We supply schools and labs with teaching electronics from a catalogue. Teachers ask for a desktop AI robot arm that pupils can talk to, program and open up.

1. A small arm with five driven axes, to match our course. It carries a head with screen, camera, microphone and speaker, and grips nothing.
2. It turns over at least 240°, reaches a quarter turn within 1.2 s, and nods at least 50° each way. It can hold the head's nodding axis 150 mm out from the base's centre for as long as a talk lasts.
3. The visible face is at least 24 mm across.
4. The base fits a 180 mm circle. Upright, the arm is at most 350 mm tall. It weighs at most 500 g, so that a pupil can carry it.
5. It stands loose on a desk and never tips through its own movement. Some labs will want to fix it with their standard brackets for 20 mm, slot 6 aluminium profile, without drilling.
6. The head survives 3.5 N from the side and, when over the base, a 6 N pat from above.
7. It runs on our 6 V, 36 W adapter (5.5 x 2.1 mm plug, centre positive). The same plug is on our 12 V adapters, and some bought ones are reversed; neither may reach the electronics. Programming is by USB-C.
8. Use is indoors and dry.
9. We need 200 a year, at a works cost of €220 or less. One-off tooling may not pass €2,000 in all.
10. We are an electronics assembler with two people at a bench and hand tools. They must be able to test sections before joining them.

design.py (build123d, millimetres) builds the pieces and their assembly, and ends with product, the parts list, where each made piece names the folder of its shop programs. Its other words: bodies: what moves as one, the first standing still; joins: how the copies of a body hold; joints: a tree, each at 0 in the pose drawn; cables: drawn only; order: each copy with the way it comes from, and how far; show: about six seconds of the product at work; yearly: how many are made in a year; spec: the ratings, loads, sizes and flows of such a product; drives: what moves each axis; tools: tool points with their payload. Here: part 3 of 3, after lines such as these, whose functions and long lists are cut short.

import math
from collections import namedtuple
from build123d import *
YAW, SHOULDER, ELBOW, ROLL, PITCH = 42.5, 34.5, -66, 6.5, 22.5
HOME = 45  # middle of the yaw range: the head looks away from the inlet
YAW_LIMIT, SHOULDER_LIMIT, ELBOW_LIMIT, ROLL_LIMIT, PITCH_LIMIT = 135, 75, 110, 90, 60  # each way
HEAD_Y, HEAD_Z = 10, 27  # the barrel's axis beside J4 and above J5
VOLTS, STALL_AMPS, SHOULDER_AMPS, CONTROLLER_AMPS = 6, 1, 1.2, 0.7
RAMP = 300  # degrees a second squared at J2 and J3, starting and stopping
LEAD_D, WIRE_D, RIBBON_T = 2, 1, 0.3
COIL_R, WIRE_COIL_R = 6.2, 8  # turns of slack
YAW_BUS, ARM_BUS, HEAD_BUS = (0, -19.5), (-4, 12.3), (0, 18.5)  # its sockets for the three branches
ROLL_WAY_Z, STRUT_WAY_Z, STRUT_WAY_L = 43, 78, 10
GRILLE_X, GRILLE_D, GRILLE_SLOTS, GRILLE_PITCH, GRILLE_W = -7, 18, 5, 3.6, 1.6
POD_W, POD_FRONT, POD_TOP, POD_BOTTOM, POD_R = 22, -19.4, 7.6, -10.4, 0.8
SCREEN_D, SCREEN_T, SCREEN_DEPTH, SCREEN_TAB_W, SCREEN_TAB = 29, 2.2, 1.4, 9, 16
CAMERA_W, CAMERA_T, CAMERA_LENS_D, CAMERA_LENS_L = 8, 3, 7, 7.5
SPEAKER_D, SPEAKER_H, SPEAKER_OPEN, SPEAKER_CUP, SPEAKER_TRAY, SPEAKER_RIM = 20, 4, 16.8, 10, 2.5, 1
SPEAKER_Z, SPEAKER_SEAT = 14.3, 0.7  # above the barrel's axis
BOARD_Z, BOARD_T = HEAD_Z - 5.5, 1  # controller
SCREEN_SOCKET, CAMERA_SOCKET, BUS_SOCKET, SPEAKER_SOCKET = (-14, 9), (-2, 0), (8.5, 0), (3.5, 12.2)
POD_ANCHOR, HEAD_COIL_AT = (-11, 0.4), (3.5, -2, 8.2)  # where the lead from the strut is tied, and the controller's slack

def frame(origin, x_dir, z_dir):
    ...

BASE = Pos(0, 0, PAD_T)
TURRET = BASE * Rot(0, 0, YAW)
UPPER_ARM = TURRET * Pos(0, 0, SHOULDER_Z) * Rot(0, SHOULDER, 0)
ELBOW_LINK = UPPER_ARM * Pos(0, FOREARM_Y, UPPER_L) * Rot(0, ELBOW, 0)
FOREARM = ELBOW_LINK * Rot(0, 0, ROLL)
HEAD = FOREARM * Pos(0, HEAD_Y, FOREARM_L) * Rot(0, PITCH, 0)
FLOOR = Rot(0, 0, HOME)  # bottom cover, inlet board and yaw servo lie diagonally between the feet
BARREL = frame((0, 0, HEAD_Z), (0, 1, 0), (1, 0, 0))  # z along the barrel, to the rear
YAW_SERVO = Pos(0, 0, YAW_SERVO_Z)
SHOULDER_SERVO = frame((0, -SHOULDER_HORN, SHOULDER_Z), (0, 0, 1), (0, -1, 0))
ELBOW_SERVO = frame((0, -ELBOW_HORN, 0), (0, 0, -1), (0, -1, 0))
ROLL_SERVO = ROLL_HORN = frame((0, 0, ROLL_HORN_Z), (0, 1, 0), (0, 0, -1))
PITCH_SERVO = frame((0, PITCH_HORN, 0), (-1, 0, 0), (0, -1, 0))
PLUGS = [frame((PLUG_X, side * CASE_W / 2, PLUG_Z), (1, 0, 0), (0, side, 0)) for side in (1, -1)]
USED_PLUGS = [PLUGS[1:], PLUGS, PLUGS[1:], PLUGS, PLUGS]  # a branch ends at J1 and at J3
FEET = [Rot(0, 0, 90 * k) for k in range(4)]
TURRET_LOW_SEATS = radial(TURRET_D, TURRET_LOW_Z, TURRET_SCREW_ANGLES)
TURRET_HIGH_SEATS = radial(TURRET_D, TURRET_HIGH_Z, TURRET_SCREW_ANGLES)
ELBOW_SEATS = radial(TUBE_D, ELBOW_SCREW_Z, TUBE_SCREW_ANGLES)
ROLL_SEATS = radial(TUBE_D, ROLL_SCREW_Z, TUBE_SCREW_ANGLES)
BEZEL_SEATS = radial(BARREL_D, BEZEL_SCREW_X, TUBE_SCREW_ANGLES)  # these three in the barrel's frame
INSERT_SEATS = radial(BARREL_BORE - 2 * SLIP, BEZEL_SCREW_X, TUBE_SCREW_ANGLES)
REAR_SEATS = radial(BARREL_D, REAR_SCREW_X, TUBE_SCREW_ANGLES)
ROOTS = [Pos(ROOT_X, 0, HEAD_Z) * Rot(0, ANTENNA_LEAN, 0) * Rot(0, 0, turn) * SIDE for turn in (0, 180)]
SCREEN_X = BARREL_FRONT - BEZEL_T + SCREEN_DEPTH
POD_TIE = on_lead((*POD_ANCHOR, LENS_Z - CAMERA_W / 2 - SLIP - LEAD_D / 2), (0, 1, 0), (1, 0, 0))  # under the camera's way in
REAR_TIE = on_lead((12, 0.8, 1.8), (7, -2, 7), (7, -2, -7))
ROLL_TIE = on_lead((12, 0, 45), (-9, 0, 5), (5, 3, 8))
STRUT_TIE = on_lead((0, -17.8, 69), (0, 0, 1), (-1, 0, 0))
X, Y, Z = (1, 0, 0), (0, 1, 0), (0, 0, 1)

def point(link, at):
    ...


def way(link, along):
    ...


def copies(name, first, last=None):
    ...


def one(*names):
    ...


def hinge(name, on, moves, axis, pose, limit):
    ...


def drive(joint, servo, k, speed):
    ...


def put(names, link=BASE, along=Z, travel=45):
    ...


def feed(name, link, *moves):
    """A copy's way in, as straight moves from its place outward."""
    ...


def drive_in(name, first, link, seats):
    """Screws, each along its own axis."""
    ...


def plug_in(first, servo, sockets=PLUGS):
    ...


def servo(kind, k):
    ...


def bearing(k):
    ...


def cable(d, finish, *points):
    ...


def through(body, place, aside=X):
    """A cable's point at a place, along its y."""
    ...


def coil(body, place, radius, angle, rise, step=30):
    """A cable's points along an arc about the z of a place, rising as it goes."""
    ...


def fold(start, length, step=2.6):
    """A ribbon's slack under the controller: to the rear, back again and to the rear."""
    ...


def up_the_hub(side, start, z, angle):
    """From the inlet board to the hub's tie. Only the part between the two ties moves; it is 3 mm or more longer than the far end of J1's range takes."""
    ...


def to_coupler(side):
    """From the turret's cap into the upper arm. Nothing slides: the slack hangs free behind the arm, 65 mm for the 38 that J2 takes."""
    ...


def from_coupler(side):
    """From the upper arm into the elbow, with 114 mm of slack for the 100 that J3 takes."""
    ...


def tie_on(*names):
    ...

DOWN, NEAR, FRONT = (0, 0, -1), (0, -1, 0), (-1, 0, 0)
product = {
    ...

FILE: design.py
    "joints": [  # the limits are the controller's; it also keeps the head off the base and the desk
        hinge("yaw", "base", "turret", Z, YAW - HOME, YAW_LIMIT),
        hinge("shoulder", "turret", "upper arm", Y, SHOULDER, SHOULDER_LIMIT),
        hinge("elbow", "upper arm", "elbow", Y, ELBOW, ELBOW_LIMIT),
        hinge("roll", "elbow", "forearm", Z, ROLL, ROLL_LIMIT),
        hinge("pitch", "forearm", "head", Y, PITCH, PITCH_LIMIT),
    ],
    "drives": [drive("yaw", "Light", 1, 120), drive("shoulder", "Shoulder", 1, 90) | {"ramp": RAMP},
               drive("elbow", "Strong", 1, 120) | {"ramp": RAMP}, drive("roll", "Light", 2, 180), drive("pitch", "Light", 3, 180)],
    "tools": [{"on": "Screen-1", "at": point(HEAD, (SCREEN_X, 0, HEAD_Z)), "payload_kg": 0}],  # the head is the whole payload
    # Rail 6 V, 6 A: from a 6 V 6 A adapter through the inlet board's 8 A socket and its switch, which cuts every drive and stays
    #   off on a reversed adapter or one of over 6.8 V. Each servo has its own driver and position sensor, and draws 1 A stalled (J2: 1.2 A)
    #   until its overload guard cuts it off; the controller draws 0.7 A at most: 5.9 A in all, 1.9 A at work.
    #   Three branches of bus leads (6 V, ground, data; leads, plugs and couplers 3 A), each behind a fuse that holds 1.5 A and trips at 3 A:
    #   J1 (1 A at most); J2 and, through one coupler, J3 (2.2 A); through the other J4, J5 and the controller (2.7 A).
    #   There are no brakes: without power the arm sinks, so it is parked folded.
    # Rail 3.3 V, 1 A: from the controller's converter to processor, bus buffer, microphone, amplifier (speaker wires) and screen (12-way ribbon).
    # Rails 2.8 V and 1.2 V, 0.3 A each: from the controller's regulators to the camera (24-way ribbon).
    # USB-C, 5 V, 0.5 A: programs the controller and feeds it alone; a TVS array at the socket guards both data lines and VBUS.
    "cables": [
        cable(LEAD_D, "black rubber",  # inlet board to J1, under the trough
              *coil("base", Pos(1.2, YAW_BUS[1] + COIL_R, 7.2) * Rot(0, 0, -90), COIL_R, 180, 0)),
        cable(LEAD_D, "black rubber",  # inlet board to J2, with an arch that reaches out of the open turret
              *up_the_hub(-1, 195, 9.4, 480), *coil("turret", frame((9.2, -3, 53.6), (1, -4, 0), (-4, -1, 0)), COIL_R, 180, 0)),
        cable(LEAD_D, "black rubber",  # J2 to its coupler
              ("turret", (-7.6, 3, 53.6), (-3, -2, 9)), ("turret", (-9, 1, 58.6), (-1, -5, 9)), *to_coupler(-1)),
        cable(LEAD_D, "black rubber",  # on to J3
              *from_coupler(-1), ("elbow", (-8, 5, 1.2), (8, 6, -2))),
        cable(LEAD_D, "black rubber",  # inlet board to the other coupler, over the shoulder servo and the way of its screw
              *up_the_hub(1, 75, 8.6, 360), ("turret", (11.6, 3, 53), (-1, 4, 9)), ("turret", (9.4, 7, 60.4), (-5, 5, 8)), ("turret", (0.4, 11.8, 64.8), (-12, 1, -1)),
              ("turret", (-8.2, 7.2, 62.4), (-5, -9, -1)), *to_coupler(1)),
        cable(LEAD_D, "black rubber",  # on to J4: under the elbow servo, and in a free loop behind the forearm
              *from_coupler(1), ("elbow", (-8, 2.2, -4), (3, 2, -9)), ("elbow", (0, 3.6, -12), X), ("elbow", (8.6, 2.2, -4.2), (3, -2, 9)), through("elbow", REAR_TIE),
              ("elbow", (16.6, 0, 4.8), (9, -1, 4)), ("elbow", (32.5, 0, 8.5), (3, 0, 2)), ("elbow", (40, 0, 23), Z),
              ("forearm", (31.5, -2, 36), (-2, 0, 1)), ("forearm", (16, 0, ROLL_WAY_Z), (-2, 0, 1)), through("forearm", ROLL_TIE), ("forearm", (8, -1, 46.6), (-9, -4, 2))),
        cable(LEAD_D, "black rubber",  # J4 to J5: up the strut behind its panel, in a loop of 55 mm for the 50 that J5 takes, and from the pod's tie in a still half turn to the plug
              ("forearm", (-7.6, -2, 47), NEAR), ("forearm", (-7.6, -8.8, 47), (0, -10, 1)), ("forearm", (-6.6, -17, 52), (4, -5, 8)), ("forearm", (-2, -18.4, 61), (4, 1, 9)),
              through("forearm", STRUT_TIE), ("forearm", (1, -13.6, 77.8), (3, 8, 5)), ("forearm", (3, -4.2, 78), (-2, 9, -3)), ("forearm", (-2.2, 1.6, 77.2), (-10, 4, 2)),
              ("head", (-8.6, -8.6, -13.8), (-7, 3, 7)), ("head", (-11, -5.6, -10.6), (-2, 8, 5)), through("head", POD_TIE),
              *coil("head", POD_TIE * Pos(0, 2.2, COIL_R) * Rot(0, 90, 0), COIL_R, 180, -0.8)),

        cable(LEAD_D, "black rubber",  # J5 to the controller, 88 mm for the 58 that it takes
              *coil("head", frame(HEAD_COIL_AT, (-1, 2, 0), DOWN), COIL_R, 180, -5)[:-1], *coil("head", Pos(0, 0, 5) * frame(HEAD_COIL_AT, (1, -2, 0), DOWN), COIL_R, 630, -7)[1:]),
        cable(RIBBON_T, "#b8782a plastic",  # screen, 88 mm for 70
              ("head", (SCREEN_X + SCREEN_T, 0, HEAD_Z - SCREEN_D / 2), X), *fold((-30, 7, 13.5), 29)[1:], ("head", (*SCREEN_SOCKET, BOARD_Z), (3, 0, 1))),
        cable(RIBBON_T, "#b8782a plastic",  # camera, 87 mm for 72
              ("head", (POD_FRONT + CAMERA_T, 0, 0), (1, 0, 3)), ("head", (-15, -2, 9), Z), *fold((-33, -4, 13), 27)[1:], ("head", (*CAMERA_SOCKET, BOARD_Z), (4, 0, 1))),
        *[cable(WIRE_D, colour,  # speaker, 90 mm for 63
                ("head", (GRILLE_X, -6 - side, HEAD_Z + SPEAKER_Z - SPEAKER_TRAY), (2, -1, -2)), *coil("head", frame((4, -1, 35), NEAR, Z), WIRE_COIL_R + side, 450, -4),
                ("head", (SPEAKER_SOCKET[0] + side, SPEAKER_SOCKET[1], BOARD_Z + BOARD_T), (-1, 0, -3)))
          for side, colour in ((-0.6, "red plastic"), (0.6, "black plastic"))],
    ],
    # Each lead is fixed at one end, threaded by its free plug through the shells as they go on, and tied before it is shut in.
    # The couplers part the harness in the upper arm, so base with turret, elbow with forearm, and head are built and tested apart.
    "order": [
        {"put": one("Base drum")},
        *[step for k, foot in enumerate(FEET, 1) for step in (
            {"group": f"foot {k}", "steps": [{"put": [f"Foot-{k}"]}, put([f"Slot nut-{k}"], foot, FRONT, 12), put([f"Foot pad-{k}"], along=DOWN, travel=5)]},
            put([f"@foot {k}"], foot, X, 35))],
        put(copies("Foot screw", 1, 2) + copies("Long foot screw", 1, 2)),  # tightened on a flat plate
        tie_on("Anchor cable tie-3"),  # the two rising leads are laid in the trough: short ends out below, long ends out at the top
        {"group": "yaw servo", "steps": [{"put": servo("Light", 1)}, *plug_in(1, BASE * FLOOR * YAW_SERVO, USED_PLUGS[0])]},
        {"group": "floor", "steps": [
            {"put": one("Bottom cover")}, put(one("Inlet board")), put(copies("Board screw", 1, 2)), put(["@yaw servo"]), put(copies("Servo screw", 1, 2))]},
        put(["@floor"], along=DOWN), put(copies("Bottom screw", 1, 4), along=DOWN),  # the short ends are plugged to the board on its way in
        {"group": "hub", "steps": [
            {"put": one("Clamp disc")}, put(copies("Hub insert", 1, 3), along=DOWN), put(one("Yaw bearing outer ring", "Yaw bearing inner ring")),
            put(one("Yaw hub")), put(copies("Hub screw", 1, 3)), put(["Horn-1"], along=DOWN), put(copies("Horn screw", 1, 4))]},
        # The long ends are threaded up the hub's slot and tied at their marks; the spline centres the bearing in its wet epoxy
        put(["@hub"]), tie_on("Anchor cable tie-4"), put(one("Top ring")), put(copies("Ring screw", 1, 4)),
        {"group": "shoulder servo", "steps": [{"put": servo("Shoulder", 1)}, *plug_in(2, TURRET * SHOULDER_SERVO, PLUGS[:1])]},
        {"group": "turret", "steps": [{"put": one("Turret")}, put(["@shoulder servo"]), put(["Servo screw-3"], TURRET, Y)]},
        put(["@turret"]), *drive_in("Shell screw", 1, TURRET, TURRET_LOW_SEATS), feed("Bus plug-3", TURRET, (4, 0, 0), (0, 0, 25)),
        # The two free plugs are threaded up the cap's slot; five screws from outside free the cap again
        tie_on("Pair cable tie-1"), put(one("Turret cap")), *drive_in("Shell screw", 5, TURRET, TURRET_HIGH_SEATS),
        put(["Servo screw-4"], TURRET, Y), put(["Horn-2"], TURRET, NEAR),
        # Each 6702 is pressed on to its loose link by the inner ring, and then slides into its seat with wet epoxy
        {"group": "arm", "steps": [{"put": one("Upper arm")}, put(bearing(1), UPPER_ARM, Y), put(bearing(2), UPPER_ARM, Y)]},
        put(["@arm"], TURRET, NEAR), put(copies("Horn screw", 5, 9), TURRET, NEAR),
        {"group": "roll servo", "steps": [{"put": servo("Light", 2)}, *plug_in(5, FOREARM * ROLL_SERVO)]},
        {"group": "roll journal", "steps": [{"put": one("Elbow cap")}, put(bearing(3), FOREARM)]},
        {"group": "roll", "steps": [  # one lead is threaded out of the housing's back, the other stands out of its top
            {"put": one("Roll housing")}, put(["@roll servo"], FOREARM), put(copies("Servo screw", 7, 8), FOREARM),
            put(["Horn-4"], FOREARM, DOWN), put(["@roll journal"], FOREARM, DOWN), put(copies("Horn screw", 15, 18), FOREARM, DOWN), tie_on("Cable tie-2")]},
        {"group": "elbow servo", "steps": [{"put": servo("Strong", 1)}, *plug_in(4, ELBOW_LINK * ELBOW_SERVO, USED_PLUGS[2])]},
        {"group": "elbow", "steps": [  # the roll servo's free plug goes in at the empty housing's back and out at its front, the elbow servo's after it
            {"put": one("Elbow housing")}, put(["@elbow servo"], ELBOW_LINK), put(["Servo screw-5"], ELBOW_LINK, Y), tie_on("Pair cable tie-2", "Cable tie-1"),
            put(["@roll"], FOREARM), *drive_in("Shell screw", 9, ELBOW_LINK, ELBOW_SEATS), put(["Servo screw-6"], ELBOW_LINK, Y), put(["Horn-3"], ELBOW_LINK, NEAR)]},
        put(["@elbow"], ELBOW_LINK, Y), put(copies("Horn screw", 10, 14), UPPER_ARM, NEAR),
        # The turret's two plugs are threaded through the arm's lower slot into the couplers, the elbow's two through the upper
        put(["Coupler-1"], UPPER_ARM, NEAR), put(["Coupler-2"], UPPER_ARM, NEAR),
        feed("Bus plug-10", UPPER_ARM, (0, 0, -3), (4, 0, -1), (5.6, 0, -25.2), (0, 14, 0)), feed("Bus plug-9", UPPER_ARM, (0, 0, -3), (0, 0, -1), (5.2, 0, -25.2), (0, 14, 0)),
        feed("Bus plug-12", UPPER_ARM, (0, 0, 4), (14.6, 0, 0), (0, 0, -10), (0, 14, 0)), feed("Bus plug-11", UPPER_ARM, (0, 0, 4), (10.2, 0, 0), (0, 0, -10), (0, 14, 0)),
        tie_on(*copies("Anchor cable tie", 1, 2)), put(one("Arm cover"), UPPER_ARM, NEAR), put(copies("Cover screw", 1, 6), UPPER_ARM, NEAR),
        {"group": "strut", "steps": [  # the forearm's free plug is threaded up the open channel and out of its slot
            {"put": one("Neck strut")}, tie_on("Cable tie-3"), put(one("Strut panel"), FOREARM, DOWN)]},
        put(["@strut"], FOREARM), *drive_in("Shell screw", 11, FOREARM, ROLL_SEATS),
        {"group": "pitch horn", "steps": [{"put": ["Horn-5"]}, put(copies("Drive stud", 1, 2), HEAD, NEAR)]},
        {"group": "pod", "steps": [  # the horn centres the servo in the sleeve before its ears are screwed
            {"put": one("Camera pod")}, feed("Camera-1", HEAD, (12, 0, 0), (0, 0, 25)),
            put(servo("Light", 3), HEAD, Y), put(["@pitch horn"], HEAD, NEAR), put(copies("Servo screw", 9, 10), HEAD, Y), *plug_in(8, HEAD * PITCH_SERVO, PLUGS[1:])]},
        {"group": "controller", "steps": [{"put": one("Rear cap")}, put(one("Controller board"), HEAD, FRONT), put(copies("Board screw", 3, 4), HEAD)]},
        {"group": "face", "steps": [{"put": one("Bezel")}, *drive_in("Insert", 1, HEAD * BARREL, INSERT_SEATS), put(one("Screen"), HEAD, X)]},
        {"group": "head", "steps": [
            {"put": one("Head barrel")}, feed("Speaker-1", HEAD, (0, 0, -4), (50, 0, 0)),
            put(["@pod"], HEAD, DOWN), put(copies("Shell screw", 13, 15), HEAD, Y), put(one("Saddle screw"), HEAD, DOWN),
            put(["@face"], HEAD, FRONT), *drive_in("Bezel screw", 1, HEAD * BARREL, BEZEL_SEATS),
            # All four leads now hang out of the barrel's rear, and are plugged with the controller outside
            put(["@controller"], HEAD, X, 60), *drive_in("Shell screw", 16, HEAD * BARREL, REAR_SEATS),
            *drive_in("Antenna", 1, HEAD, ROOTS), *drive_in("Antenna screw", 1, HEAD, ROOTS)]},
        put(["@head"], HEAD, Y), put(copies("Neck screw", 1, 2), HEAD, NEAR),
        *plug_in(7, HEAD * PITCH_SERVO, PLUGS[:1]), tie_on("Pod cable tie-1"),  # from below, through the pod's floor
    ],
    "show": [
        {"move": {"yaw": 75, "pitch": 15}, "seconds": 1},
        {"move": {"shoulder": -55, "elbow": 25, "pitch": 30}, "seconds": 1.1},
        {"move": {"roll": -45}, "seconds": 0.5},
        {"move": {"roll": 45}, "seconds": 0.8},
        {"move": {"roll": 0, "pitch": -30}, "seconds": 0.6},
        {"move": {"yaw": -65, "shoulder": -25, "elbow": 55, "pitch": -20}, "seconds": 1.8},
        {"move": {"yaw": 0, "shoulder": 0, "elbow": 0, "pitch": 0}, "seconds": 1.1},
    ],
    "spec": {
        "grams": 340,
        "volts": VOLTS, "watts": 36,
        "loads": [{"on": "Head barrel-1", "newtons": 3.5, "way": way(HEAD, Y)}, {"on": "Head barrel-1", "newtons": 6, "way": DOWN}],
    },
}
